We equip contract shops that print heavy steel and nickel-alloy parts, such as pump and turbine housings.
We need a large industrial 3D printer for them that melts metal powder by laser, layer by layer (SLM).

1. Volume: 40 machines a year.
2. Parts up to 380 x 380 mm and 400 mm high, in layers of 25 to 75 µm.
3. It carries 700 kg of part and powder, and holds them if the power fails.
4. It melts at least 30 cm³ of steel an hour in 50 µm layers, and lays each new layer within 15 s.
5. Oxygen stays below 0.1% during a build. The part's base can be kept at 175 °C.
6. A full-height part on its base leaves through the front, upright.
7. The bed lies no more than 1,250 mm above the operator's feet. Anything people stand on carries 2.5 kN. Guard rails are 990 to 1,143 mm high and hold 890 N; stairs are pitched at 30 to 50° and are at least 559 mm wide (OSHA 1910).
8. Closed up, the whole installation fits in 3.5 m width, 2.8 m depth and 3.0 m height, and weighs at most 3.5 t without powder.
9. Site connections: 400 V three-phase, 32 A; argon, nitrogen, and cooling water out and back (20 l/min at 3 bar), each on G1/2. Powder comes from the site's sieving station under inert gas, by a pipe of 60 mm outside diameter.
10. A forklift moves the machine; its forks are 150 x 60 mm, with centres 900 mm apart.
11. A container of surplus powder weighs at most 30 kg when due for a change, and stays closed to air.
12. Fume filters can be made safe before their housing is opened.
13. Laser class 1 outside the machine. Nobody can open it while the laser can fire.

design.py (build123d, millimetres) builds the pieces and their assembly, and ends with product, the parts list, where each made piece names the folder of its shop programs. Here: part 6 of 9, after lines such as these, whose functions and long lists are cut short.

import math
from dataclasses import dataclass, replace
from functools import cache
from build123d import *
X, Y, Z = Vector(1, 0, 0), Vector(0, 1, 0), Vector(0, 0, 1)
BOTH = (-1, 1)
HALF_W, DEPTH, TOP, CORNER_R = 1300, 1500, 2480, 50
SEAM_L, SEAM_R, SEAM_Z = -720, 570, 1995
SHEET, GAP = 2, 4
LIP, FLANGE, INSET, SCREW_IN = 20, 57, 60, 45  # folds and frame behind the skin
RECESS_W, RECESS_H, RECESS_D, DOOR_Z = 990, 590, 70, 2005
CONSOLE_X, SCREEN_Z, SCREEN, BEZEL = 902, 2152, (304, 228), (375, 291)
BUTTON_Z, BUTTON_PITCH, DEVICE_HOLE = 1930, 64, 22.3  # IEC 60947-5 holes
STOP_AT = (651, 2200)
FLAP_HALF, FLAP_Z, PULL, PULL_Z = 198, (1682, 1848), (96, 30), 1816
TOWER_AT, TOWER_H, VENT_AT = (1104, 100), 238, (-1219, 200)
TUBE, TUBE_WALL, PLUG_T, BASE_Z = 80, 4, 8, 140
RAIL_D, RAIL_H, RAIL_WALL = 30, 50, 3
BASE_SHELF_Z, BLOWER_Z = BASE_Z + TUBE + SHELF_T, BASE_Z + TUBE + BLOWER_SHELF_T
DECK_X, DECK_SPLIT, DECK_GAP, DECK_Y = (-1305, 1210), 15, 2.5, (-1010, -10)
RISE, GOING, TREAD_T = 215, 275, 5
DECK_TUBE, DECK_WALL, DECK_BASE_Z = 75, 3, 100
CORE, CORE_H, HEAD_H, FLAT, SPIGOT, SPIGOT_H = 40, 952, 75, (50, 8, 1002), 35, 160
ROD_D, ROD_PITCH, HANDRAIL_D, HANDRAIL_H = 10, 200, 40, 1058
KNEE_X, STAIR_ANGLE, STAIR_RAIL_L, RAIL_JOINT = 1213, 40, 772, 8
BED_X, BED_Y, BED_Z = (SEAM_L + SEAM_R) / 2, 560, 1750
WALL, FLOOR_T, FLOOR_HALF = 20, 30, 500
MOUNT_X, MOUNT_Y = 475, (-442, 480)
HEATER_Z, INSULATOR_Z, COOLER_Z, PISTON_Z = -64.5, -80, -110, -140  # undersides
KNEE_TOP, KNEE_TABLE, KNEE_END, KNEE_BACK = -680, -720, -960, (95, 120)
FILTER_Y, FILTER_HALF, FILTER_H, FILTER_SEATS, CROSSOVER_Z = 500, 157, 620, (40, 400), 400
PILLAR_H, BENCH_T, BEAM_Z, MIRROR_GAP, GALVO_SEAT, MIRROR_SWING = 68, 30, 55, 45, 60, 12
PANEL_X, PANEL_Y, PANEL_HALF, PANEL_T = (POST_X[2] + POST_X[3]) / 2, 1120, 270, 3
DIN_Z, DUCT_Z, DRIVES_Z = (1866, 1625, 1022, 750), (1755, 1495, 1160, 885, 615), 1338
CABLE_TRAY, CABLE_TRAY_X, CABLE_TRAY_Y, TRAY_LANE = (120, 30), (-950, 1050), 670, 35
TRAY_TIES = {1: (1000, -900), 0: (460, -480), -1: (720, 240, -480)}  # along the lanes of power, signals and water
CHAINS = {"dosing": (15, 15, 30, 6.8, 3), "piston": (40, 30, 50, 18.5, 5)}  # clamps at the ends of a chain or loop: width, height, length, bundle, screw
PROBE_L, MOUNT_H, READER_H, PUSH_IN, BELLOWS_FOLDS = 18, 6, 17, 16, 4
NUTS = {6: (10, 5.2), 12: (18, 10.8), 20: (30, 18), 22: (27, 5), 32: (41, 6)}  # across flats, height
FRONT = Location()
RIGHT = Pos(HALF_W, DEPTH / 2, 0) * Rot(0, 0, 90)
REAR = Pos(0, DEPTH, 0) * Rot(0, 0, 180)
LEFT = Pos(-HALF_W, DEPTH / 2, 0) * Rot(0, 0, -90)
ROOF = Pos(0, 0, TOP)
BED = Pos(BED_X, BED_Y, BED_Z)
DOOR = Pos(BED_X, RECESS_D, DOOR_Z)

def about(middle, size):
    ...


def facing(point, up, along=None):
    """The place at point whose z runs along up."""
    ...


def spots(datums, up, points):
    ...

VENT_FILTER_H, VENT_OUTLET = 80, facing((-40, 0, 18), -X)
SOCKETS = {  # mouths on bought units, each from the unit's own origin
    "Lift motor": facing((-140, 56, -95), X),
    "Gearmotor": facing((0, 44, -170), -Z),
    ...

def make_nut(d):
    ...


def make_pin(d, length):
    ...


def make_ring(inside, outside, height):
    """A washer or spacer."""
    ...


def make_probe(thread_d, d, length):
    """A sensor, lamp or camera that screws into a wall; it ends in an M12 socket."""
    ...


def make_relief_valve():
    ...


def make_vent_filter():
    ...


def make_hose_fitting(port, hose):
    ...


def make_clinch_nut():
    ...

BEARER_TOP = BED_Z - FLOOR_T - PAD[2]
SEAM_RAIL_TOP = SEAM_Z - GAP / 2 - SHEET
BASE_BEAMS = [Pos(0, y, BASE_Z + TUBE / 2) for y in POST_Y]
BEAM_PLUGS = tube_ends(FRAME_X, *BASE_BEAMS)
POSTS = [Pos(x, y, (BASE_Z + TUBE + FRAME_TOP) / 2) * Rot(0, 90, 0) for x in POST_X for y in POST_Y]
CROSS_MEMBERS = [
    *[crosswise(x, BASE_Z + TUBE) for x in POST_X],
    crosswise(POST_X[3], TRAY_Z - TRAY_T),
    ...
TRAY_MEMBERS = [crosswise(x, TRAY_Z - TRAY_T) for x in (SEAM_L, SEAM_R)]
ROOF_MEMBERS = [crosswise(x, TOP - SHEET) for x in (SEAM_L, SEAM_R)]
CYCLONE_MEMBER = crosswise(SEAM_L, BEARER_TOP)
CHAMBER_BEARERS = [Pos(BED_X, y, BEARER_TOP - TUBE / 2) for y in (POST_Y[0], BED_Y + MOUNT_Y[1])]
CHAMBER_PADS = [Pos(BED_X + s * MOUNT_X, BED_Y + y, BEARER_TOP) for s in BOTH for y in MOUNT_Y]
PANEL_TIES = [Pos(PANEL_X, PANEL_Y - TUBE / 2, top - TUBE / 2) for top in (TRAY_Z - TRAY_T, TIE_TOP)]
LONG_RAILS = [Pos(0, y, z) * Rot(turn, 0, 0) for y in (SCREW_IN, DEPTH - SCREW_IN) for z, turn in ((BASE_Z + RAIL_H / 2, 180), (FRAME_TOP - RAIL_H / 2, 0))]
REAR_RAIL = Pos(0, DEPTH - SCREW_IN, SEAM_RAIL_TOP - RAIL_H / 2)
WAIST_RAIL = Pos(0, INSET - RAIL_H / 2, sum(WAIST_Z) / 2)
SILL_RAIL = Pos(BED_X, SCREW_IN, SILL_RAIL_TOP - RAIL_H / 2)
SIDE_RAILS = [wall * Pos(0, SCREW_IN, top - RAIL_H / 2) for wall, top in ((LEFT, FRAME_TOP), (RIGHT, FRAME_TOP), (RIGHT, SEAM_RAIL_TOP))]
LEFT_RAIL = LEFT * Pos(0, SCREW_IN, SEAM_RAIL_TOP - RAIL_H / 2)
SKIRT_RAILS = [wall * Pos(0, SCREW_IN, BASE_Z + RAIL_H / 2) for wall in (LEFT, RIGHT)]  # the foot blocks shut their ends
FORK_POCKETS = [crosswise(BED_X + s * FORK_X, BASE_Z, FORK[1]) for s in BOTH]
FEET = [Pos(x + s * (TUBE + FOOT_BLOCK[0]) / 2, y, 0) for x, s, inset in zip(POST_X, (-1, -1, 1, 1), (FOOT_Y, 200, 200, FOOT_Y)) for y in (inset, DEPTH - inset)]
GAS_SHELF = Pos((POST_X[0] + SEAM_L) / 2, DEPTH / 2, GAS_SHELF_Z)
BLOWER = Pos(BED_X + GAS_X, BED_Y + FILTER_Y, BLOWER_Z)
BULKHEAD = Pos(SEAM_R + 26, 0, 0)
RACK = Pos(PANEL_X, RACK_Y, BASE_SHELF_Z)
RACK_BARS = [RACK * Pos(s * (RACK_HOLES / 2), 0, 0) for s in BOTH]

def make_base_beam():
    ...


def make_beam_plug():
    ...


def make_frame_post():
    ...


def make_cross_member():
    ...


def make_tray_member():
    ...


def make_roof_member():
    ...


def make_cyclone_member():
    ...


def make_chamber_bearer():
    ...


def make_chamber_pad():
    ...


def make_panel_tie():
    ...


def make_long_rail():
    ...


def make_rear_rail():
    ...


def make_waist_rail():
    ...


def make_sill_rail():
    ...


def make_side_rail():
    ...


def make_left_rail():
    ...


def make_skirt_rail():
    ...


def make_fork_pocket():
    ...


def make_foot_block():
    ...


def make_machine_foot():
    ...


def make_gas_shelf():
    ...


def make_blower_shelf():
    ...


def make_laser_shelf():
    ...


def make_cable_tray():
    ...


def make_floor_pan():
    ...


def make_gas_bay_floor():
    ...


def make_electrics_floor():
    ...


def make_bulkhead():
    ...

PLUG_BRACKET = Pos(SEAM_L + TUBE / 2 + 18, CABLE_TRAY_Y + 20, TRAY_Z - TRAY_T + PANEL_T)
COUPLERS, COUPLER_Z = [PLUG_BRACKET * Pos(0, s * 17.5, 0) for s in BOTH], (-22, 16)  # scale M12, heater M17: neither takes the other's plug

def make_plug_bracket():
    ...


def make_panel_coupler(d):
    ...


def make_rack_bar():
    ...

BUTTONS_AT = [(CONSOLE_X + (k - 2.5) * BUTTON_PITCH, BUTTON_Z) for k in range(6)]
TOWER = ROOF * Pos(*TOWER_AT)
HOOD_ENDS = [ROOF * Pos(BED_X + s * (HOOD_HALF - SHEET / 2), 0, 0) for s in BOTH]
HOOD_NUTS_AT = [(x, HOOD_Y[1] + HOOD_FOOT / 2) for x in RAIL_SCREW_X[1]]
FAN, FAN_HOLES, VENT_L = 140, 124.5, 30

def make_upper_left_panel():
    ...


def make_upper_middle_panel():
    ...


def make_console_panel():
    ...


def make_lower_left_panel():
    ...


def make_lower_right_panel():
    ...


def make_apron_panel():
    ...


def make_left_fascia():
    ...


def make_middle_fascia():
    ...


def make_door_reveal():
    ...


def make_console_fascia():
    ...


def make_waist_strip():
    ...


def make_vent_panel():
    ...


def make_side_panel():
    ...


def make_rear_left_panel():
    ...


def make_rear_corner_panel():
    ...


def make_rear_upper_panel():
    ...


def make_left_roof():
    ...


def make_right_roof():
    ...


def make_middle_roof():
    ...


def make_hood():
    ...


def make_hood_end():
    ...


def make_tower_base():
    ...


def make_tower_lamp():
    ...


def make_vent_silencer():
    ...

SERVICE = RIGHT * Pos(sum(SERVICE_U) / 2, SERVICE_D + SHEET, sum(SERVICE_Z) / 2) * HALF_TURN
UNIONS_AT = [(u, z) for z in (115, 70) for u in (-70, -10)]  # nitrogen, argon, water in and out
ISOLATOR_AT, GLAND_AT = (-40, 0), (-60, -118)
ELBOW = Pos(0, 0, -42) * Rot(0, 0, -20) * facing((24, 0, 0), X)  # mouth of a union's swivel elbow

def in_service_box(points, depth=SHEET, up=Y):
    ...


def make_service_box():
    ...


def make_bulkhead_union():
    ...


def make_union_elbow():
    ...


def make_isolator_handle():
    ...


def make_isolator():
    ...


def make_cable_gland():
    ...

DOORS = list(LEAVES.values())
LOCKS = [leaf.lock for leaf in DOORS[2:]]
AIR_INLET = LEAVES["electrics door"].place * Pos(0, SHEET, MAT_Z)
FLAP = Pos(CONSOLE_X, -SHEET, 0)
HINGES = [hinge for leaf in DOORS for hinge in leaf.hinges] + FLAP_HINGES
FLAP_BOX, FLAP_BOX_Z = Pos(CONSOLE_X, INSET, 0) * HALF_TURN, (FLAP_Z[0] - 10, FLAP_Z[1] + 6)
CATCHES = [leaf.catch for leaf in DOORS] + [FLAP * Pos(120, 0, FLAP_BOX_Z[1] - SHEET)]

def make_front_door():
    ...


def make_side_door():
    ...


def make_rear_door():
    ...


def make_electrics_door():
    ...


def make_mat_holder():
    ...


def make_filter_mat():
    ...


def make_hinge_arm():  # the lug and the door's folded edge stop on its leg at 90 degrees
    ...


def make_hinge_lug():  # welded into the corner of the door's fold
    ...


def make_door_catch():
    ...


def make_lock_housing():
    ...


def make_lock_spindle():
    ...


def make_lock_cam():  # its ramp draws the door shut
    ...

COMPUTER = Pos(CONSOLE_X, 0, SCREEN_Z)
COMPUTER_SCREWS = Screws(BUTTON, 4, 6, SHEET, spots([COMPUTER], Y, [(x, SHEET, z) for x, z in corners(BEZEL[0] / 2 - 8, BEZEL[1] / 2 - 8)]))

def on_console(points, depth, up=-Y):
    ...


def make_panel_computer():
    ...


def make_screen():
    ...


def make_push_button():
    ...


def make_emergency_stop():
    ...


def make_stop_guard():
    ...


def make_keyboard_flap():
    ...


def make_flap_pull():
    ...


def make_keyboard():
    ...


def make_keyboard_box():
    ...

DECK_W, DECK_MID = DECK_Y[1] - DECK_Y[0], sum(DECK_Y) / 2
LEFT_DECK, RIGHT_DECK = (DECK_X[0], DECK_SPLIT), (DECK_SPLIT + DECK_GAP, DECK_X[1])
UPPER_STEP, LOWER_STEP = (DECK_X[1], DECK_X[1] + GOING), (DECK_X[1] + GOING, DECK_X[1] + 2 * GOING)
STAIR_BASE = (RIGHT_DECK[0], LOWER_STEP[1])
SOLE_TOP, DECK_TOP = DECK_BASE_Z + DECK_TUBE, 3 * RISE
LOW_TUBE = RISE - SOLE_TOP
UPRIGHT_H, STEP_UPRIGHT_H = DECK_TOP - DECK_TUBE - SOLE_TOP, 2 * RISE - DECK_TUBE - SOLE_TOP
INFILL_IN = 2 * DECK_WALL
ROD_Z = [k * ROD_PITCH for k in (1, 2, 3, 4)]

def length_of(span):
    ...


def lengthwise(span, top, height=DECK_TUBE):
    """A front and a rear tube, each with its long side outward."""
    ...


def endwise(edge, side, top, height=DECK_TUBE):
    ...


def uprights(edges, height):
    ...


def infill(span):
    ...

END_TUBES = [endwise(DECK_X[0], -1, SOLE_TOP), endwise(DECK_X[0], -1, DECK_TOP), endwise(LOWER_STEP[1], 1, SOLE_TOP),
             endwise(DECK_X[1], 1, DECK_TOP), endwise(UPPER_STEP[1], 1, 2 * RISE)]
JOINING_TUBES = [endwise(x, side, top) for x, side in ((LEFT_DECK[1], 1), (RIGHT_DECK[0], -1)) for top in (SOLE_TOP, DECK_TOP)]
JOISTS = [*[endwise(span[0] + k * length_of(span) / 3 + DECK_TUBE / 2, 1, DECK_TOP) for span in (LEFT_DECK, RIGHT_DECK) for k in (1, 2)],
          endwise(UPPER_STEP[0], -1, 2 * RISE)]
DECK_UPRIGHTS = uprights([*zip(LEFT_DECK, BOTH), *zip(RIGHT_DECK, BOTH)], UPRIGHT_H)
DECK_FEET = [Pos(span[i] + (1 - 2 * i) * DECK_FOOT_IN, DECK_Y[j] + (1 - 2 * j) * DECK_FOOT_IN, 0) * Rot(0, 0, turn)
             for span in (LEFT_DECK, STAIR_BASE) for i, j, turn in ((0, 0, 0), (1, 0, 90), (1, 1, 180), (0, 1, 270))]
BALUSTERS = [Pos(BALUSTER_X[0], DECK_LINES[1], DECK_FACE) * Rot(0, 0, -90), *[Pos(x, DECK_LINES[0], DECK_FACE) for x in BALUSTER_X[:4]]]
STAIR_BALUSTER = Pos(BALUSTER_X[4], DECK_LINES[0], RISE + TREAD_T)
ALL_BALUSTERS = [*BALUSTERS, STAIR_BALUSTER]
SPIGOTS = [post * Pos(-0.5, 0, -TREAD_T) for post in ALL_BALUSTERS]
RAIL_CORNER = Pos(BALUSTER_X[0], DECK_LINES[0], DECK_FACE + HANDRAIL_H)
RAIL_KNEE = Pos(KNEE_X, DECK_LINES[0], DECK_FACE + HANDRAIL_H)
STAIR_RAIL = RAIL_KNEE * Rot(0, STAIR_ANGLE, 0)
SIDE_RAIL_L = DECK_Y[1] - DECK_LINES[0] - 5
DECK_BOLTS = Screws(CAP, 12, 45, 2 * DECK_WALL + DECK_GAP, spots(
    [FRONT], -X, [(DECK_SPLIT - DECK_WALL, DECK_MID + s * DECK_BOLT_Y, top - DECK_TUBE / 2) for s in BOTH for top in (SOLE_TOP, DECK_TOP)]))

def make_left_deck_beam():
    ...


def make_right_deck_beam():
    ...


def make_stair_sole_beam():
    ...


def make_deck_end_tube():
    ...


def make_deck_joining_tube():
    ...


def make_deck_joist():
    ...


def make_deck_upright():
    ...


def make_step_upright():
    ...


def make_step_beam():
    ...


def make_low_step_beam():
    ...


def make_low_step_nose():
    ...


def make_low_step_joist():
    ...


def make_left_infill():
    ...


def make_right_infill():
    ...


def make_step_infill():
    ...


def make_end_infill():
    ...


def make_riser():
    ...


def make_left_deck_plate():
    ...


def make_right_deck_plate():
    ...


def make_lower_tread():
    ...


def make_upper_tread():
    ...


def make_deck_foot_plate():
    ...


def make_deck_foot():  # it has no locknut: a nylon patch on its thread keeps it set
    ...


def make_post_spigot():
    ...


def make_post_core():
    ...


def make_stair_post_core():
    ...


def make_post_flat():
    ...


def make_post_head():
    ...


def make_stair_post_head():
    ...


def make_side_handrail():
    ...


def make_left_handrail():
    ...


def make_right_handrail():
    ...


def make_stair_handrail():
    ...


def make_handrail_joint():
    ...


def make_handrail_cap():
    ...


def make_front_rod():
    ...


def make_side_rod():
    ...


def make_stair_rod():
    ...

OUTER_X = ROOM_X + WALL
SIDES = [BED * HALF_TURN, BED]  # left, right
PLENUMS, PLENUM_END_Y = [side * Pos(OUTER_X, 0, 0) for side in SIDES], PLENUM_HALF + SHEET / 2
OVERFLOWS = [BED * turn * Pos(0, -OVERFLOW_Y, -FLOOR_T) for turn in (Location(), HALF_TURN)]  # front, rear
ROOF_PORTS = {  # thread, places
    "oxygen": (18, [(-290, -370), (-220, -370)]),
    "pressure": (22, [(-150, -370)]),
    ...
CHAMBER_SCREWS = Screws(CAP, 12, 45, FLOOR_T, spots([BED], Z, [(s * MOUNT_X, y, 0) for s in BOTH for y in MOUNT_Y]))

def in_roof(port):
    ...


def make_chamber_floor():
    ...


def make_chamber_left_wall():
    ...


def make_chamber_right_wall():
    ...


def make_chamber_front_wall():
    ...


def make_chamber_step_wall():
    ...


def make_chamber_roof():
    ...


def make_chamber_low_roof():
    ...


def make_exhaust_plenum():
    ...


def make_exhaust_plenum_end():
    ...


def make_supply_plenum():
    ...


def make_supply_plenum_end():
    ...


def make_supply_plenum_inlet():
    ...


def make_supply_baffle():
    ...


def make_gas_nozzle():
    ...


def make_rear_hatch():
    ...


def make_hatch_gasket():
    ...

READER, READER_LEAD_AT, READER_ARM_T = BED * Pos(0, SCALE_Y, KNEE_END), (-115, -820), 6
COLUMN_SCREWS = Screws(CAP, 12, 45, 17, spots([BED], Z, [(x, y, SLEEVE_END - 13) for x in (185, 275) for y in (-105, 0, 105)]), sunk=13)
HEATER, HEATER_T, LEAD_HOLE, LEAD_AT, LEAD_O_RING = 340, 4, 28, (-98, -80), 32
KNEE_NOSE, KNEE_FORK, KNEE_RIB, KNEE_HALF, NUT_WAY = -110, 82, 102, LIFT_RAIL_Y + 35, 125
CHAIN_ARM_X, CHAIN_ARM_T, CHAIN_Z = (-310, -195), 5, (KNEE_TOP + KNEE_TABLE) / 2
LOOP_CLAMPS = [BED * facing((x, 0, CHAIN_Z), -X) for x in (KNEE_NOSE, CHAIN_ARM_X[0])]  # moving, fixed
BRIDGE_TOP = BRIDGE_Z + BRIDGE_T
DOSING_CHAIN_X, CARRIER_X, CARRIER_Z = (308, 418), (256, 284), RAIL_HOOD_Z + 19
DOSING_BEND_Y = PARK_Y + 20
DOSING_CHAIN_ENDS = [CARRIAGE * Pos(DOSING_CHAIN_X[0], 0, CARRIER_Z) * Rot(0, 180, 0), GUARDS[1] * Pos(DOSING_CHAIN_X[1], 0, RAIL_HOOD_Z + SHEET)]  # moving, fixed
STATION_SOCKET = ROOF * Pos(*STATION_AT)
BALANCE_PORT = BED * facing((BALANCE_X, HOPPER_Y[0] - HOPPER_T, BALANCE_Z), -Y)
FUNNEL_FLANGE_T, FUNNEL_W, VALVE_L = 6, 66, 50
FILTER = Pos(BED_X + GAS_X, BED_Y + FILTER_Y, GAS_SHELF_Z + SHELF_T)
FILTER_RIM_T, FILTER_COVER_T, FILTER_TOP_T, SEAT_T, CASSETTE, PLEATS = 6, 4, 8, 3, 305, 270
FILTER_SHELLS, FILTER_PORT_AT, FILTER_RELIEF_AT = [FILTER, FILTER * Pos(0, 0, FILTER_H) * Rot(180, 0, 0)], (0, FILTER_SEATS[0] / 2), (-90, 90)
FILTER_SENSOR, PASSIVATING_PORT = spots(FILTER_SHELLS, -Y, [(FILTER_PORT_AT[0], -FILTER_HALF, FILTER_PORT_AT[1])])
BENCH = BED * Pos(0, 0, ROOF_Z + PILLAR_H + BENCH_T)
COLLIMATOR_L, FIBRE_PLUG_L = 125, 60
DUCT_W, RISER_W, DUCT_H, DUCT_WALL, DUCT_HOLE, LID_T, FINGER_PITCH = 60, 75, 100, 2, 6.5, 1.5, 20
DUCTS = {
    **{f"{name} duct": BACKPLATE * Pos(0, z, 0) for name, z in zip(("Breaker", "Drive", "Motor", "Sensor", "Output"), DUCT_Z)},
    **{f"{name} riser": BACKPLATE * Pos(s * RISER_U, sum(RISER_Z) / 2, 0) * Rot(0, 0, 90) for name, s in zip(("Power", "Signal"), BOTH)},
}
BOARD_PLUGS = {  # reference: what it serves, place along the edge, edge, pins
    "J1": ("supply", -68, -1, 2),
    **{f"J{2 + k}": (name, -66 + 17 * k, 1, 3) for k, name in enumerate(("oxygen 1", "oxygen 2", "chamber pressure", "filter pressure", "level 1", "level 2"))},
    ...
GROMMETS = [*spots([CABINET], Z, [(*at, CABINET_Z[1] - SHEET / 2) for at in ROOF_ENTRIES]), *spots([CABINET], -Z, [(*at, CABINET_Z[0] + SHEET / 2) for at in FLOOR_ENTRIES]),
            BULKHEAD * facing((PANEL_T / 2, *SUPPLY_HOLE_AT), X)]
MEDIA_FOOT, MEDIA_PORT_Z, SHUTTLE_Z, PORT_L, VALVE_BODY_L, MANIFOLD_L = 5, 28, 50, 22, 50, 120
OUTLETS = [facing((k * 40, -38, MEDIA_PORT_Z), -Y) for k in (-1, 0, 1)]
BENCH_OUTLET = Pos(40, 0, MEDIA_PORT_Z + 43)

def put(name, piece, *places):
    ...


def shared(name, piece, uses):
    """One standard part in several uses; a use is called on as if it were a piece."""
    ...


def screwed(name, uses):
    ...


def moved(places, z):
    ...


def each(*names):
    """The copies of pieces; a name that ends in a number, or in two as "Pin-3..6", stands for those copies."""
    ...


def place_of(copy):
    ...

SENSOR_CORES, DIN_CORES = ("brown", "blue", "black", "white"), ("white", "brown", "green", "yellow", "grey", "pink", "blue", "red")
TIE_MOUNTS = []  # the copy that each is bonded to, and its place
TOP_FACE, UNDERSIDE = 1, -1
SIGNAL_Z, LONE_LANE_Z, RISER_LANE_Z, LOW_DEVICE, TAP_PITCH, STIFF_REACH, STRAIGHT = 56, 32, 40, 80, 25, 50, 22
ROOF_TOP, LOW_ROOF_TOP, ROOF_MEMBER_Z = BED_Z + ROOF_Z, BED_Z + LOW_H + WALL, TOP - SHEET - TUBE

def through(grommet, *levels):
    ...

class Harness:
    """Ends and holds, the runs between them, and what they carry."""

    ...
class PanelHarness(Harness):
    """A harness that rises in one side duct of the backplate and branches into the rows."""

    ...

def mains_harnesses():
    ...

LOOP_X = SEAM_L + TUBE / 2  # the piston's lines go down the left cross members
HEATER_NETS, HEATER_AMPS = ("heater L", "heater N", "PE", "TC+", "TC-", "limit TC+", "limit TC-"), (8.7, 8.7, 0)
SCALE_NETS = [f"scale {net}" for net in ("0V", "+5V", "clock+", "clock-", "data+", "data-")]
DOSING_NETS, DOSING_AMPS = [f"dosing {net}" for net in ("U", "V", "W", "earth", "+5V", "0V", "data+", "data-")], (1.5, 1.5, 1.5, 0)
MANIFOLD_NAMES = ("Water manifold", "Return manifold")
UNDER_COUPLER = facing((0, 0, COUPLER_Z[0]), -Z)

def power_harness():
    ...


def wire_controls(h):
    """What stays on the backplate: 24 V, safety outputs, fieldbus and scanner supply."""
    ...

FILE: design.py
def signal_harness():
    h = PanelHarness("Signal", 1, [SIGNAL_Z] * 3 + [LONE_LANE_Z] * 2, 70)
    wire_controls(h)
    refs = {name: ref for ref, (name, *_) in BOARD_PLUGS.items()}

    def sensor(name, copy, amps=0.02):
        h.cable("analogue", h.on_board(refs[name], 35), name, ("FIELD", "GND", name.upper().replace(" ", "_")), (amps, amps, 0.02), far_pins=(1, 3, 4))
        return h.end(name, copy, "M12 4")

    def load(name, copy, amps, lead=None):
        h.cable("load", h.on_board(refs[name]), name, ("FIELD", name.split()[0].upper()), amps, far_pins=None if lead else (1, 3))
        return h.end(name, copy, "lead" if lead else "M12 4", lead)

    def level(plug, first_pin, name, copy):
        h.cable("analogue", f"PLC {plug}", name, ("sensor supply", "GND", f"{name} level"), 0.05, range(first_pin, first_pin + 3), (1, 3, 4))
        return h.end(name, copy, "M12 4")

    def on_funnel(k):
        """The can probe's lead hangs from the funnel's outer side, clear of the valves' handles."""
        return h.tie(f"Funnel side-{2 * k + 1}", BOTH[k] * Y, Z, (OVERFLOWS[k] * Pos(-75, -FUNNEL_W / 2 - SHEET, -160)).position)

    def guard(plug, first_pin, name, copy, by, mouth=None, coil=(), **words):
        nets = [f"{name} {net}" for net in ("test 1", "in 1", "test 2", "in 2", *coil)]
        h.cable("console" if coil else "sensor", f"K0 {plug}", name, nets, (0.1,) * 4 + (0.3,) * len(coil), range(first_pin, first_pin + len(nets)))
        return h.end(name, copy, by, mouth, **words)

    for k, (plug, ways) in enumerate((("stop", 6), ("chamber", 6), ("front", 8), ("rear", 8)), 1):
        h.terminal(f"K0 {plug}", "Safety relay", UNDERSIDE, 16 * k - 40, f"pluggable 3.81 {ways}", 25)
    for plug, face, u, ways in (("cans", TOP_FACE, -54, 6), ("levels", TOP_FACE, -38, 6), ("station", TOP_FACE, -5, 8)):
        h.terminal(f"PLC {plug}", "PLC", face, u, f"pluggable 3.81 {ways}", 35)

    # up to the right roof member, and along it
    rise = h.hold(GROMMETS[0] * Pos(0, 0, 40))
    trunk = h.tie("Roof member-2", -Z, Y, *[(SEAM_R, y, ROOF_MEMBER_Z) for y in (980, 660, 340)])
    h.run(h.in_riser(DUCT_Z[0] + h.turn), rise, (610, 1120, 2260), *trunk)
    h.run(h.in_riser(DUCT_Z[0] + h.turn), (655, 1195, 1880), (660, 1245, 1850), (690, 1300, 1775), load("fan 3", "Filter fan", 0.2, facing((0, 0, -60), -Z)))
    h.run(trunk[0], (490, 840, 2400), (475, 790, 2490), load("fan 2", "Hood fan-2", 0.2, Pos(50, 60, 25)))

    # hopper and filter
    low = h.tie("Chamber low roof-1", Z, X, *[(x, 1095, LOW_ROOF_TOP) for x in (350, 100, -180, -480)])
    over = h.tie("Cyclone member-1", Z, X, (SEAM_L, 1130, BEARER_TOP))
    h.run(rise, (610, 1130, 2075), *low, (-600, 1110, 1860), over, (-780, 1090, 1640),
          h.tie("Filter shell-1", X, Z, (FILTER.position.X + FILTER_HALF, 940, 1330)), (-820, 800, 1130), (-900, 735, 1040), sensor("filter pressure", "Filter sensor"))
    h.run(over, (-785, 1080, 1700), *h.tie("Cyclone member-1", -X, Y, *[(SEAM_L - TUBE / 2, y, BEARER_TOP - TUBE / 2) for y in (940, 760)]), (-850, 660, 1600), (-1000, 590, 1440),
          level("levels", 1, "dust can", "Can probe-3"))
    h.run(low[3], (-590, 1100, 1880), (-615, 1095, 1720), *h.tie("Chamber bearer-2", Y, X, *[(x, BED_Y + MOUNT_Y[1] + TUBE / 2, BEARER_TOP - TUBE / 2) for x in (-500, -130)]),
          (-50, 1085, 1635), (-10, 1040, 1595), (0, 950, 1650), on_funnel(1), (40, 905, 1300), level("cans", 4, "rear can", "Can probe-2"))
    rear = h.tie("Rear rail-1", -Y, X, *[(x, DEPTH - INSET, SEAM_RAIL_TOP - RAIL_H / 2 + 8) for x in (340, 155, -30)])
    h.run(rise, (600, 1240, 2070), (480, 1380, 2000), *rear)
    for k, (name, hold) in enumerate(zip(("rear left door", "rear right door"), rear[::-2])):
        x, y, z = h.places[guard("rear", 4 * k + 1, name, f"Guard switch-{3 + k}", "M8 4")].position
        h.run(hold, (x + 150, y - 20, z + 35), (x + 50, y - 60, z), name)
    h.run(low[0], (290, 1060, 2040), (295, 1000, 2125), sensor("level 2", "Level sensor-2"))
    h.run(rise, (600, 1170, 2200), (450, 1110, 2330), h.end("station", "Station socket", "M12 8", UNDER_COUPLER, after=each("Roof seam screw")[-1]))
    h.cable("sensor", "PLC station", "station", ("refill+", "refill-", "station ready+", "station ready-"))
    h.run(low[1], (40, 1120, 2060), (45, 1165, 2180), load("vibrator", "Vibrator", 0.85))
    h.run(low[2], (-380, 1070, 2010), (-445, 1000, 2115), sensor("level 1", "Level sensor-1"))

    # scanners and left hood fan
    behind = h.tie("Chamber roof-1", Z, X, *[(x, 825, ROOF_TOP) for x in (340, 60, -220, -490)])
    h.run(behind[0], (220, 800, 2325), (60, 750, 2345), level("station", 5, "hopper full", "High sensor"))
    bench = h.tie("Optical bench-1", Z, Y, (BED_X, 735, BENCH.position.Z))
    h.run(trunk[0], *behind, (-620, 810, 2400), (-625, 785, 2490), load("fan 1", "Hood fan-1", 0.2, Pos(50, -60, 25)))
    h.run(behind[1], (-50, 810, 2375), bench)
    for k, points in enumerate(([(-73, 556, 2531), (-73, 655, 2490)], [(-98, 610, 2575), (-88, 665, 2490)], [(-85, 625, 2475)], [(-50, 610, 2582), (-56, 665, 2490)]), 1):
        h.run(bench, *points[::-1], h.end(f"galvo {k}", f"Galvanometer-{k}", "M12 8"))
        h.cable("signal", h.terminal(f"A galvo {k}", f"Scan controller-{(k + 1) // 2}", UNDERSIDE, -22 * (k % 2), "pluggable 3.81 8", 62), f"galvo {k}",
                [f"galvo {k} {net}" for net in ("coil+", "coil-", "sin+", "sin-", "cos+", "cos-", "0V", "+5V")], (1.5, 1.5))

    # fittings of the chamber's roof
    row = h.tie("Chamber roof-1", Z, X, *[(x, 240, ROOF_TOP) for x in (300, 60, -80, -260)])
    h.run(trunk[2], *row)
    h.cable("network", h.end("camera", "Bed camera", "M12 8"), "PC camera")
    for hold, name in ((0, load("lamp 2", "Chamber lamp-2", 0.2)), (0, level("levels", 4, "trough", "Trough sensor")), (1, "camera"), (2, load("lamp 1", "Chamber lamp-1", 0.2)),
                       (2, sensor("chamber pressure", "Chamber sensor")), (2, sensor("oxygen 2", "Oxygen sensor-2", 0.5)), (3, sensor("oxygen 1", "Oxygen sensor-1", 0.5))):
        x, y, z = h.places[name].position
        h.run(row[hold], (x + 70, 240, 2380), (x + 30, (y + 240) / 2, z + 40), name)
    h.run(row[3], (-345, 275, 2360), (-410, 310, 2425), load("valve", "Vent valve", 0.35))

    # console, which is plugged in once it hangs, and tower
    hung = each("Waist screw")[-1]
    upper, lower = h.tie("Frame post-5", X, Z, *[(SEAM_R + TUBE / 2, 115, z) for z in (2270, 2030)])
    h.run(trunk[2], (615, 180, 2365), upper, lower)
    h.run(trunk[2], (660, 170, 2400), *h.tie("Long rail-2", Y, X, (780, INSET, 2450), (1000, INSET, 2450)), (1075, 90, 2425), load("tower", "Tower base", 0.13, facing((4.5, 0, -14), -Z)))
    h.run(upper, guard("stop", 1, "stop", "Emergency stop", "ferrule", facing((0, 0, -48), -Z), pitch=5, after=hung))
    for k, (name, by) in enumerate((("PC camera", "RJ45"), ("PC net", "RJ45"), ("PC", "pluggable 5.08 2"))):
        h.run(upper, (700, 135, 2175 - 25 * k), h.end(name, "Panel computer", by, facing((-145, 55, 10 - 30 * k), Y), after=hung))
    h.cable("network", "PLC net 0", "PC net")
    h.cable("computer", h.terminal("X2 PC", "Terminal strip-2", UNDERSIDE, -30, reach=25, pitch=6), "PC", ("+24V", "GND"), 2.5)
    nets = ("FIELD", *[f"BUTTON_{k}" for k in range(1, 7)], "GLOW")
    h.run(lower, h.end("console", None, "strip", facing((680, 75, BUTTON_Z), X)))
    h.cable("console", h.on_board("J8", 35), "console", nets)
    forks = ["console", *[h.hold(facing((x - 20, 75, z), X)) for x, z in BUTTONS_AT[:-1]]]
    h.run(*forks, dressed=True)
    for k, (x, z) in enumerate(BUTTONS_AT, 1):
        h.run(forks[min(k, 5)], (x, 75, z), h.end(f"S{k}", f"Push button-{k}", "ferrule", facing((0, 0, -42), -Z), pitch=6, after=hung), dressed=True)
        h.wire(nets[k], f"0.25 {DIN_CORES[k]}", 0.01, f"console.{k + 1}", f"S{k}.2")
    for core, pin in ((0, 1), (7, 3)):
        h.wire(nets[core], f"0.25 {DIN_CORES[core]}", 0.1, f"console.{core + 1}", *[f"S{k}.{pin}" for k in range(1, 7)])

    # door switches
    upper, lower = h.tie("Frame post-5", -X, Z, *[(SEAM_R - TUBE / 2, 110, z) for z in (2200, 1880)])
    under = h.tie("Chamber bearer-1", -Z, X, *[(x, 115, BEARER_TOP - TUBE) for x in (420, 200, -160)])
    h.run(trunk[2], (530, 175, 2350), upper, lower, (510, 160, 1680), *under)
    h.run(lower, (490, 165, 1805), (420, 185, 1790), guard("chamber", 1, "chamber door", "Door switch", "M8 8", coil=("unlock+", "unlock-")))
    for k, name in ((1, "left door"), (2, "right door")):
        h.run(under[3 - k], guard("front", 4 * k - 3, name, f"Guard switch-{k}", "M8 4"))
    h.run(under[2], (-220, 140, 1600), (-190, 190, 1655), on_funnel(0), (-190, 215, 1300), level("cans", 1, "front can", "Can probe-1"))

    # the purge valve hangs on the safety relay: no argon flows with a door open or the stop button down
    h.run(lower, (520, 170, 1720), (515, 175, 1540), h.end("purge", "Purge valve", "M12 4"))
    h.cable("load", "K0 stop", "purge", ("purge+", "purge-"), 0.35, (5, 6), (1, 3))

    # down to the lasers and the scale
    shelf = h.tie("Laser shelf-1", Z, Y, (610, 920, BASE_SHELF_Z))
    h.run(h.in_riser(DUCT_Z[-1] + h.turn), *through(2, -10, 10), (625, 1090, 330), shelf, (580, 730, 275), h.in_tray(460, 0))
    for k in (1, 2):
        h.run(shelf, (615, 780, 210 + 70 * k), (670, 730, 180 + 110 * k), h.end(f"laser {k}", f"Fibre laser-{k}", "D-sub 15", SOCKETS["control"]))
        h.cable("signal", h.terminal(f"A{k} laser", f"Scan controller-{k}", UNDERSIDE, 22, "pluggable 3.81 8", 62), f"laser {k}",
                [f"laser {k} {net}" for net in ("gate+", "gate-", "power+", "power-", "enable", "ready", "0V", "fault")])
    h.run(h.in_tray(460, 0), (405, 675, 300), h.tie("Tray member-2", -X, Z, (SEAM_R - TUBE / 2, 690, 657)), *h.on_bulkhead("flow switch", -X, Z), (555, 660, 1100),
          h.end("flow", "Return manifold", "M12 4"))
    h.cable("load", "B1 flow", "flow", ("limit contact", "coil supply"), 0.5, far_pins=(1, 4))
    h.run(h.in_tray(-480, 0), (-640, 670, 400), h.end("scale", "Scale coupler", "M12 8", UNDER_COUPLER))
    h.cable("scale", h.terminal("T1 scale", "Servo drive-1", UNDERSIDE, 0, "pluggable 3.81 6", 60), "scale", SCALE_NETS)
    return h


def piston_harness():
    """Heater, scale reader and cooling water hang in one sleeved loop; the lasers' hoses share the way from the manifolds."""
    h = Harness("Piston and water", "Earth nut-3")
    moving, fixed = [h.hold(clamp * facing((0, 0, CHAINS["piston"][1] / 2), Y), by=copy) for clamp, copy in zip(LOOP_CLAMPS, each("Loop clamp"))]
    (x, y, z), far = h.places[moving].position, h.places[fixed].position.X
    h.run(moving, (x, y, z - 300), ((x + far) / 2, y, z - 400), (far, y, z - 300), fixed, cover="braid")
    upper = h.tie("Cross member-7", X, Z, (LOOP_X, CABLE_TRAY_Y - 10, 955))
    h.run(fixed, (-520, 600, 1200), upper, h.tie("Tray member-1", X, Z, (LOOP_X, CABLE_TRAY_Y - TRAY_LANE, 640)), (-650, 635, 400), h.in_tray(-480, -1))
    h.run(h.end("element", "Plate heater", "lead", facing((*LEAD_AT, HEATER_Z - 12), -Z)), h.hold(place_of("Lead gland-1") * Pos(0, 0, 12), by="Lead gland-1", after="Plate heater-1"), moving)
    h.run(upper, h.end("heater", "Panel coupler", "M17", fitted_in_place=True))
    h.cable("heater", "heater", "element", HEATER_NETS, HEATER_AMPS)
    hole = BED * Pos(0, *READER_LEAD_AT)
    h.run(h.end("reader", "Scale reader", "M8 8", fitted_in_place=True, after="Scale reader-1"), *[(hole * Pos(x, 0, 0)).position for x in KNEE_BACK[::-1]],
          *h.tie("Lift knee-1", -Y, X, *[(x, BED_Y - KNEE_RIB, z) for x, z in ((-25, 930), (-115, 960))]),
          h.tie("Lift knee-1", -X, Z, (BED_X + KNEE_NOSE, BED_Y - KNEE_FORK, BED_Z + CHAIN_Z)), (-197, 520, 1125), moving)
    h.run(upper, h.end("scale", "Scale coupler", "M12 8", fitted_in_place=True))
    h.cable("scale", "scale", "reader", SCALE_NETS)
    fork, down = *h.on_bulkhead("water", -X, Z), h.tie("Tray member-2", -X, Z, (SEAM_R - TUBE / 2, 570, 657))
    h.run(fork, down, (440, 610, 350), h.in_tray(240, -1))
    lasers = h.slotted("Cable tray-1", Z, X, (TRAY_TIES[-1][0], CABLE_TRAY_Y - TRAY_LANE, BASE_Z + TUBE + SHEET))
    h.run(down, (490, 615, 440), (470, 635, 310), (530, 635, 250), lasers)
    for m, port in enumerate(("flow", "return"), 1):
        h.run(h.end(f"piston {port}", f"Water fitting-{m}", "fitting"), moving)
        for k in (1, 2):
            x, _, z = h.places[h.end(f"laser {k} {port}", f"Fibre laser-{k}", "fitting", SOCKETS[port])].position
            h.run(lasers, (x - 100, 630 - 10 * m, (z + 270) / 2), (x - 10, 690, z + 15), f"laser {k} {port}")
        for outlet, user in zip(OUTLETS, ("piston", "laser 1", "laser 2")):
            h.run(h.end(f"{port} of {user}", MANIFOLD_NAMES[m - 1], "fitting", outlet), fork)
            h.cable("hose 8", f"{port} of {user}", f"{user} {port}")
    return h


def dosing_harness():
    h = Harness("Dosing", "Rail hood screw")
    moving, fixed = [h.hold(end * facing((0, 0, CHAINS["dosing"][1] / 2), Y), by=copy) for end, copy in zip(DOSING_CHAIN_ENDS, each("Dosing chain end", "Dosing chain"))]
    strands = sum(BED_Y + DOSING_BEND_Y - h.places[hold].position.Y for hold in (moving, fixed))
    h.run(h.end("wall", "Feed-through", "M17", facing((0, 0, -WALL - 12), -Z)), (243, 310, 1960), (305, 450, 1925), fixed)
    h.run(fixed, moving, chain=True, length=round(strands + math.pi * length_of(DOSING_CHAIN_X) / 2))
    h.run(moving, (233, 955, 1915), (196, 916, 1911), h.tie("Recoater bridge-1", Z, X, (120, 936, BED_Z + BRIDGE_TOP)), (75, 895, 1885), (150, 838, 1850),
          h.end("M4", "Dosing actuator", "M17", fitted_in_place=True))
    h.cable("signal", "wall", "M4", DOSING_NETS, DOSING_AMPS)
    return h


def fibre_harness():
    h = Harness("Fibres", "Earth nut-3")
    down = [h.tie(member, X, Z, (SEAM_R + TUBE / 2, 450, place_of(member).position.Z)) for member in ("Cross member-9", "Cross member-8", "Tray member-2")]
    down[2:2] = h.on_bulkhead("fibres", X, Z)
    bench = h.tie("Optical bench-1", -Y, X, *[(x, 360, BENCH.position.Z - BENCH_T / 2) for x in (-450, BED_X, 300)])
    for k in (1, 2):
        h.end(f"head {k}", f"Collimator-{k}", "mould", Pos(0, 0, COLLIMATOR_L + FIBRE_PLUG_L), drawn=f"Fibre plug-{k}")
        z = h.places[h.end(f"laser {k}", f"Fibre laser-{k}", "lead", SOCKETS["fibre"])].position.Z
        h.run(down[-1], (820, 500, z + 40), f"laser {k}")
        h.cable("fibre", f"laser {k}", f"head {k}")
    h.run("head 1", (-620, 430, 2418), *bench, (540, 390, 2290), *down)
    h.run("head 2", (560, 550, 2310), down[0])
    return h

def supply_hoses():
    def hose(name, start, end, way=lambda h: (), kind="hose 12"):
        h = Harness(name, "Earth nut-3")
        h.run(h.end("from", start[0], "fitting", *start[1:]), *way(h), h.end("to", end[0], "fitting", *end[1:]))
        h.cable(kind, "from", "to")
        return h

    def port(copy, end, length=VALVE_BODY_L, z=MEDIA_PORT_Z):
        return copy, facing((end * (length / 2 + PORT_L), 0, z), end * X)

    # from the service recess, round the outside of the switch cabinet
    supply = Harness("Supply hoses", "Panel screw-26")
    back, (wall,) = supply.tie("Backplate-1", -Y, X, (1000, PANEL_Y, 1560)), supply.on_bulkhead("supply", -X, Y)
    supply.run(back, *through(4, 30, -15), (520, 960, 1375), wall)
    inlets = {"nitrogen": port("Argon regulator", -1, z=SHUTTLE_Z), "argon": port("Argon regulator", -1),
              **{name: port(copy, -1, MANIFOLD_L) for name, copy in zip(("water in", "water out"), MANIFOLD_NAMES)}}
    for k, (name, (copy, mouth)) in enumerate(inlets.items(), 1):
        x, y, z = supply.places[supply.end(f"{name} union", f"Union elbow-{k}", "fitting", ELBOW, after=f"Union elbow-{k}")].position
        supply.run(f"{name} union", (x, y - 90, z + 22), (x - 30, 1090, z - 50 + 25 * (k % 2)), back)
        supply.run(wall, supply.end(name, copy, "fitting", mouth))
        supply.cable("hose 12", f"{name} union", name)

    # up to the chamber's roof and the optical bench
    up = Harness("Purge", "Earth nut-3")
    low, high = up.tie("Cross member-8", -X, Z, (SEAM_R - TUBE / 2, 250, 1660)), up.tie("Chamber right wall-1", X, Z, (BED_X + OUTER_X, 200, 2220))
    up.run(up.end("valve", "Purge valve", "fitting", port("Purge valve", 1)[1]), (555, 225, 1450), low, (450, 205, 1950), high, (350, 195, 2385), up.end("chamber", "Argon fitting-1", "fitting"))
    up.cable("hose 12", "valve", "chamber")
    for k, manifold in enumerate(MANIFOLD_NAMES):
        x, y, z = up.places[up.end(manifold, manifold, "fitting", BENCH_OUTLET)].position
        up.run(manifold, (x - 85, y - 20, z + 80), low)
        x, y, z = up.places[up.end(f"bench {k}", f"Water fitting-{5 + k}", "fitting")].position
        up.run(high, (x + 40, 270, z - 50), (x + 80, y - 60, z - 10), f"bench {k}")
        up.cable("hose 8", manifold, f"bench {k}")
    return [
        supply, up, hose("Regulated gas", port("Argon regulator", 1), port("Purge valve", -1)),
        hose("Bench link", ["Water fitting-3"], ["Water fitting-4"], lambda h: [(-615, BED_Y, 2360)], "hose 8"),
        hose("Balance", ["Argon fitting-2"], ["Argon fitting-3"]),
        hose("Vent", ("Vent valve", VENT_OUTLET), ("Vent silencer", facing((0, 0, -VENT_L - PUSH_IN), -Z)), lambda h: (
            h.tie("Roof member-1", -Z, X, (SEAM_L, 190, ROOF_MEMBER_Z)), (-1130, 200, 2350))),
    ]


def keyboard_harness():
    h = Harness("Keyboard", "Hinge pin-16")
    h.run(h.end("keys", "Keyboard", "lead", facing((138, 10, -44), Y)), (980, 35, 1715), (CONSOLE_X, INSET, FLAP_Z[0] + 30), (CONSOLE_X, 85, 1745),
          h.tie("Keyboard box-1", Y, Z, (CONSOLE_X, INSET, 1820)), length=330)
    h.run("h1", (CONSOLE_X, 110, 2000), h.end("PC", "Panel computer", "USB-A", facing((0, 55, -110), Y)))
    h.cable("USB", "PC", "keys")
    return h


@cache
def harnesses():
    return [power_harness(), signal_harness(), *mains_harnesses(), piston_harness(), fibre_harness(), *supply_hoses(), dosing_harness(), keyboard_harness()]


def mounts_on(*hosts):
    return [f"Tie mount-{k}" for k, (host, _) in enumerate(TIE_MOUNTS, 1) if host in each(*hosts)]


def broken_fingers(ducts):
    """The fingers that are broken out where wires pass in any of these like ducts: number and side."""
    points = [(DUCTS[name].inverse() * Pos(point)).position for harness in harnesses()[:2] for name, point in harness.gaps if name in ducts]
    return sorted({(math.floor(point.X / FINGER_PITCH), math.copysign(1, point.Y)) for point in points})


if __name__ == "__main__":
    assembly = Compound(children=[
        *put("Base beam", make_base_beam(), *BASE_BEAMS),  # Base beam
        *put("Beam plug", make_beam_plug(), *BEAM_PLUGS),  # Beam plug
        *put("Frame post", make_frame_post(), *POSTS),  # Frame post
        *put("Cross member", make_cross_member(), *CROSS_MEMBERS),  # Cross member
        *put("Tray member", make_tray_member(), *TRAY_MEMBERS),  # Tray member
        *put("Roof member", make_roof_member(), *ROOF_MEMBERS),  # Roof member
        *put("Cyclone member", make_cyclone_member(), CYCLONE_MEMBER),  # Cyclone member
        *put("Chamber bearer", make_chamber_bearer(), *CHAMBER_BEARERS),  # Chamber bearer
        *put("Chamber pad", make_chamber_pad(), *CHAMBER_PADS),  # Chamber pad
        *put("Panel tie", make_panel_tie(), *PANEL_TIES),  # Panel tie
        *put("Long rail", make_long_rail(), *LONG_RAILS),  # Long rail
        *put("Rear rail", make_rear_rail(), REAR_RAIL),  # Rear rail
        *put("Waist rail", make_waist_rail(), WAIST_RAIL),  # Waist rail
        *put("Sill rail", make_sill_rail(), SILL_RAIL),  # Sill rail
        *put("Side rail", make_side_rail(), *SIDE_RAILS),  # Side rail
        *put("Left rail", make_left_rail(), LEFT_RAIL),  # Left rail
        *put("Skirt rail", make_skirt_rail(), *SKIRT_RAILS),  # Skirt rail
        *put("Fork pocket", make_fork_pocket(), *FORK_POCKETS),  # Fork pocket
        *put("Foot block", make_foot_block(), *moved(FEET, z=BASE_Z)),  # Foot block
        *put("Machine foot", make_machine_foot(), *FEET),  # Machine foot
        *put("Foot locknut", make_nut(20), *moved(FEET, z=BASE_Z - NUTS[20][1])),  # Foot locknut
        *put("Gas shelf", make_gas_shelf(), GAS_SHELF),  # Gas shelf
        *put("Blower shelf", make_blower_shelf(), BLOWER),  # Blower shelf
        *put("Laser shelf", make_laser_shelf(), RACK),  # Laser shelf
        *put("Rack bar", make_rack_bar(), *RACK_BARS),  # Rack bar
        *put("Cable tray", make_cable_tray(), Pos(0, CABLE_TRAY_Y, BASE_Z + TUBE)),  # Cable tray
        *put("Floor pan", make_floor_pan(), Pos(0, DEPTH / 2, 0)),  # Floor pan
        *put("Gas bay floor", make_gas_bay_floor(), Pos(0, 0, BASE_Z)),  # Gas bay floor
        *put("Electrics floor", make_electrics_floor(), Pos(0, 0, BASE_Z)),  # Electrics floor
        *put("Bulkhead", make_bulkhead(), BULKHEAD),  # Bulkhead
        *put("Plug bracket", make_plug_bracket(), PLUG_BRACKET),  # Plug bracket
        *put("Panel coupler", make_panel_coupler(17), COUPLERS[1]),  # Panel coupler
        *shared("Signal coupler", make_panel_coupler(12), {"Scale coupler": COUPLERS[:1], "Station socket": [STATION_SOCKET]}),  # Signal coupler
        *put("Upper left panel", make_upper_left_panel(), FRONT),  # Upper left panel
        *put("Upper middle panel", make_upper_middle_panel(), FRONT),  # Upper middle panel
        *put("Console panel", make_console_panel(), FRONT),  # Console panel
        *put("Lower left panel", make_lower_left_panel(), FRONT),  # Lower left panel
        *put("Lower right panel", make_lower_right_panel(), FRONT),  # Lower right panel
        *put("Apron panel", make_apron_panel(), FRONT),  # Apron panel
        *put("Left fascia", make_left_fascia(), FRONT),  # Left fascia
        *put("Middle fascia", make_middle_fascia(), FRONT),  # Middle fascia
        *put("Door reveal", make_door_reveal(), *[Pos(x, 0, DOOR_Z) for x in about(BED_X, RECESS_W + SHEET)]),  # Door reveal
        *put("Console fascia", make_console_fascia(), FRONT),  # Console fascia
        *put("Waist strip", make_waist_strip(), FRONT),  # Waist strip
        *put("Vent panel", make_vent_panel(), LEFT, RIGHT),  # Vent panel
        *put("Side panel", make_side_panel(), RIGHT),  # Side panel
        *put("Rear left panel", make_rear_left_panel(), REAR),  # Rear left panel
        *put("Rear corner panel", make_rear_corner_panel(), REAR),  # Rear corner panel
        *put("Rear upper panel", make_rear_upper_panel(), REAR),  # Rear upper panel
        *put("Left roof", make_left_roof(), ROOF),  # Left roof
        *put("Middle roof", make_middle_roof(), ROOF),  # Middle roof
        *put("Right roof", make_right_roof(), ROOF),  # Right roof
        *put("Hood", make_hood(), ROOF),  # Hood
        *put("Hood end", make_hood_end(), *HOOD_ENDS),  # Hood end
        *put("Hood nut", make_clinch_nut(), *spots([ROOF], -Z, [(*at, -SHEET) for at in HOOD_NUTS_AT])),  # Hood nut
        *put("Tower base", make_tower_base(), TOWER),  # Tower base
        *put("Tower lamp", make_tower_lamp(), TOWER),  # Tower lamp
        *put("Vent silencer", make_vent_silencer(), ROOF * Pos(*VENT_AT)),  # Vent silencer
        *put("Service box", make_service_box(), SERVICE),  # Service box
        *put("Bulkhead union", make_bulkhead_union(), *in_service_box(UNIONS_AT)),  # Bulkhead union
        *put("Union elbow", make_union_elbow(), *in_service_box(UNIONS_AT)),  # Union elbow
        *put("Isolator handle", make_isolator_handle(), *in_service_box([ISOLATOR_AT])),  # Isolator handle
        *put("Isolator", make_isolator(), *in_service_box([ISOLATOR_AT], 0, -Y)),  # Isolator
        *put("Cable gland", make_cable_gland(), *in_service_box([GLAND_AT])),  # Cable gland
        *put("Gland nut", make_nut(32), *in_service_box([GLAND_AT], 0, -Y)),  # Gland nut
        *put("Front door", make_front_door(), DOORS[0].place, DOORS[1].place),  # Front door
        *put("Side door", make_side_door(), DOORS[2].place, DOORS[3].place),  # Side door
        *put("Rear door", make_rear_door(), DOORS[4].place, DOORS[5].place),  # Rear door
        *put("Electrics door", make_electrics_door(), DOORS[6].place),  # Electrics door
        *put("Mat holder", make_mat_holder(), AIR_INLET),  # Mat holder
        *put("Filter mat", make_filter_mat(), AIR_INLET),  # Filter mat
        *put("Hinge arm", make_hinge_arm(), *HINGES),  # Hinge arm
        *put("Hinge lug", make_hinge_lug(), *HINGES),  # Hinge lug
        *put("Hinge pin", make_pin(6, 24), *moved(HINGES, z=-12)),  # Hinge pin
        *put("Door catch", make_door_catch(), *CATCHES),  # Door catch
        *put("Lock housing", make_lock_housing(), *LOCKS),  # Lock housing
        *put("Lock spindle", make_lock_spindle(), *LOCKS),  # Lock spindle
        *put("Lock cam", make_lock_cam(), *LOCKS),  # Lock cam
        *put("Panel computer", make_panel_computer(), COMPUTER),  # Panel computer
        *put("Screen", make_screen(), COMPUTER),  # Screen
        *screwed("Computer screw", COMPUTER_SCREWS),  # Computer screw
        *put("Push button", make_push_button(), *on_console(BUTTONS_AT, -SHEET)),  # Push button
        *put("Stop guard", make_stop_guard(), *on_console([STOP_AT], -SHEET)),  # Stop guard
        *put("Emergency stop", make_emergency_stop(), *on_console([STOP_AT], -SHEET - 2)),  # Emergency stop
        *put("Keyboard box", make_keyboard_box(), FLAP_BOX),  # Keyboard box
        *put("Keyboard flap", make_keyboard_flap(), FLAP),  # Keyboard flap
        *put("Flap pull", make_flap_pull(), FLAP * Pos(0, 0, PULL_Z)),  # Flap pull
        *put("Keyboard", make_keyboard(), FLAP * Pos(0, SHEET, FLAP_Z[0] + 65)),  # Keyboard
        *put("Left deck beam", make_left_deck_beam(), *lengthwise(LEFT_DECK, SOLE_TOP), *lengthwise(LEFT_DECK, DECK_TOP)),  # Left deck beam
        *put("Right deck beam", make_right_deck_beam(), *lengthwise(RIGHT_DECK, DECK_TOP)),  # Right deck beam
        *put("Stair sole beam", make_stair_sole_beam(), *lengthwise(STAIR_BASE, SOLE_TOP)),  # Stair sole beam
        *put("Deck end tube", make_deck_end_tube(), *END_TUBES),  # Deck end tube
        *put("Deck joining tube", make_deck_joining_tube(), *JOINING_TUBES),  # Deck joining tube
        *put("Deck joist", make_deck_joist(), *JOISTS),  # Deck joist
        *put("Deck upright", make_deck_upright(), *DECK_UPRIGHTS),  # Deck upright
        *put("Step upright", make_step_upright(), *uprights([(UPPER_STEP[1], 1)], STEP_UPRIGHT_H)),  # Step upright
        *put("Step beam", make_step_beam(), *lengthwise(UPPER_STEP, 2 * RISE)),  # Step beam
        *put("Low step beam", make_low_step_beam(), *lengthwise(LOWER_STEP, RISE, LOW_TUBE)),  # Low step beam
        *put("Low step nose", make_low_step_nose(), endwise(LOWER_STEP[1], 1, RISE, LOW_TUBE)),  # Low step nose
        *put("Low step joist", make_low_step_joist(), endwise(LOWER_STEP[0], -1, RISE, LOW_TUBE)),  # Low step joist
        *put("Left infill", make_left_infill(), infill(LEFT_DECK)),  # Left infill
        *put("Right infill", make_right_infill(), infill(RIGHT_DECK)),  # Right infill
        *put("Step infill", make_step_infill(), infill((UPPER_STEP[0], UPPER_STEP[1] - DECK_TUBE))),  # Step infill
        *put("End infill", make_end_infill(), Pos(DECK_X[0] + INFILL_IN, DECK_MID, SOLE_TOP) * Rot(0, 0, -90)),  # End infill
        *put("Riser", make_riser(), Pos(UPPER_STEP[1], DECK_MID, RISE) * Rot(0, 0, -90)),  # Riser
        *put("Left deck plate", make_left_deck_plate(), Pos(LEFT_DECK[0], DECK_MID, DECK_TOP)),  # Left deck plate
        *put("Right deck plate", make_right_deck_plate(), Pos(RIGHT_DECK[0], DECK_MID, DECK_TOP)),  # Right deck plate
        *put("Upper tread", make_upper_tread(), Pos(UPPER_STEP[0], DECK_MID, 2 * RISE)),  # Upper tread
        *put("Lower tread", make_lower_tread(), Pos(LOWER_STEP[0] + SHEET, DECK_MID, RISE)),  # Lower tread
        *put("Deck foot plate", make_deck_foot_plate(), *moved(DECK_FEET, z=DECK_BASE_Z)),  # Deck foot plate
        *put("Deck foot", make_deck_foot(), *DECK_FEET),  # Deck foot
        *put("Deck spacer", make_ring(13, 24, DECK_GAP), *moved(DECK_BOLTS.places, z=-DECK_WALL - DECK_GAP)),  # Deck spacer
        *put("Post spigot", make_post_spigot(), *SPIGOTS),  # Post spigot
        *put("Post core", make_post_core(), *BALUSTERS),  # Post core
        *put("Stair post core", make_stair_post_core(), STAIR_BALUSTER),  # Stair post core
        *put("Post flat", make_post_flat(), *spots(ALL_BALUSTERS, Z, [(0, s * (CORE + FLAT[1]) / 2, 0) for s in BOTH])),  # Post flat
        *put("Post head", make_post_head(), *moved(BALUSTERS, z=CORE_H)),  # Post head
        *put("Stair post head", make_stair_post_head(), STAIR_BALUSTER * Pos(0, 0, CORE_H)),  # Stair post head
        *put("Side handrail", make_side_handrail(), RAIL_CORNER),  # Side handrail
        *put("Left handrail", make_left_handrail(), RAIL_CORNER),  # Left handrail
        *put("Right handrail", make_right_handrail(), RAIL_KNEE),  # Right handrail
        *put("Stair handrail", make_stair_handrail(), STAIR_RAIL),  # Stair handrail
        *put("Handrail joint", make_handrail_joint(), RAIL_KNEE * facing((DECK_SPLIT - RAIL_JOINT / 2 - KNEE_X, 0, 0), X)),  # Handrail joint
        *put("Handrail cap", make_handrail_cap(), RAIL_CORNER * facing((0, SIDE_RAIL_L, 0), Y), STAIR_RAIL * facing((STAIR_RAIL_L, 0, 0), X)),  # Handrail cap
        *put("Front rod", make_front_rod(), *[BALUSTERS[1] * Pos(0, 0, z) for z in ROD_Z]),  # Front rod
        *put("Side rod", make_side_rod(), *[BALUSTERS[1] * Pos(0, 0, z) for z in ROD_Z]),  # Side rod
        *put("Stair rod", make_stair_rod(), *[RAIL_KNEE * Pos(0, 0, z - HANDRAIL_H) for z in ROD_Z]),  # Stair rod
        *put("Chamber floor", make_chamber_floor(), BED),  # Chamber floor
        *put("Chamber left wall", make_chamber_left_wall(), BED),  # Chamber left wall
        *put("Chamber right wall", make_chamber_right_wall(), BED),  # Chamber right wall
        *put("Chamber front wall", make_chamber_front_wall(), DOOR),  # Chamber front wall
        *put("Chamber step wall", make_chamber_step_wall(), BED),  # Chamber step wall
        *put("Chamber roof", make_chamber_roof(), BED),  # Chamber roof
        *put("Chamber low roof", make_chamber_low_roof(), BED),  # Chamber low roof
        *screwed("Cap screw M12x45", {"Chamber screw": CHAMBER_SCREWS, "Column screw": COLUMN_SCREWS, "Deck bolt": DECK_BOLTS}),  # Cap screw M12x45
        *put("Exhaust plenum", make_exhaust_plenum(), PLENUMS[0]),  # Exhaust plenum
        *put("Exhaust plenum end", make_exhaust_plenum_end(), *[PLENUMS[0] * Pos(0, s * PLENUM_END_Y, 0) for s in BOTH]),  # Exhaust plenum end
        *put("Supply plenum", make_supply_plenum(), PLENUMS[1]),  # Supply plenum
        *put("Supply plenum end", make_supply_plenum_end(), PLENUMS[1] * Pos(0, -PLENUM_END_Y, 0)),  # Supply plenum end
        *put("Supply plenum inlet", make_supply_plenum_inlet(), PLENUMS[1] * Pos(0, PLENUM_END_Y, 0)),  # Supply plenum inlet
        *put("Supply baffle", make_supply_baffle(), PLENUMS[1]),  # Supply baffle
        *put("Gas nozzle", make_gas_nozzle(), *SIDES),  # Gas nozzle
        *put("Rear hatch", make_rear_hatch(), BED),  # Rear hatch
        *put("Hatch gasket", make_hatch_gasket(), BED),  # Hatch gasket
        *put("Oxygen sensor", make_probe(ROOF_PORTS["oxygen"][0], 22, 70), *in_roof("oxygen")),  # Oxygen sensor
        *shared("Pressure sensor", make_probe(ROOF_PORTS["pressure"][0], 24, 55), {"Chamber sensor": in_roof("pressure"), "Filter sensor": [FILTER_SENSOR]}),  # Pressure sensor
        *put("Chamber lamp", make_probe(ROOF_PORTS["lamp"][0], 45, 60), *in_roof("lamp")),  # Chamber lamp
        *put("Relief valve", make_relief_valve(), *in_roof("relief"), FILTER * Pos(*FILTER_RELIEF_AT, FILTER_H + FILTER_TOP_T)),  # Relief valve
        *put("Bed camera", make_probe(ROOF_PORTS["camera"][0], 48, 95), *in_roof("camera")),  # Bed camera
        *put("Trough sensor", make_probe(ROOF_PORTS["trough"][0], 30, 70), *in_roof("trough")),  # Trough sensor
        *put("Argon fitting", make_hose_fitting((22, 1.5), 12), *in_roof("argon"), BALANCE_PORT),  # Argon fitting
        *put("Vent filter", make_vent_filter(), *in_roof("vent")),  # Vent filter
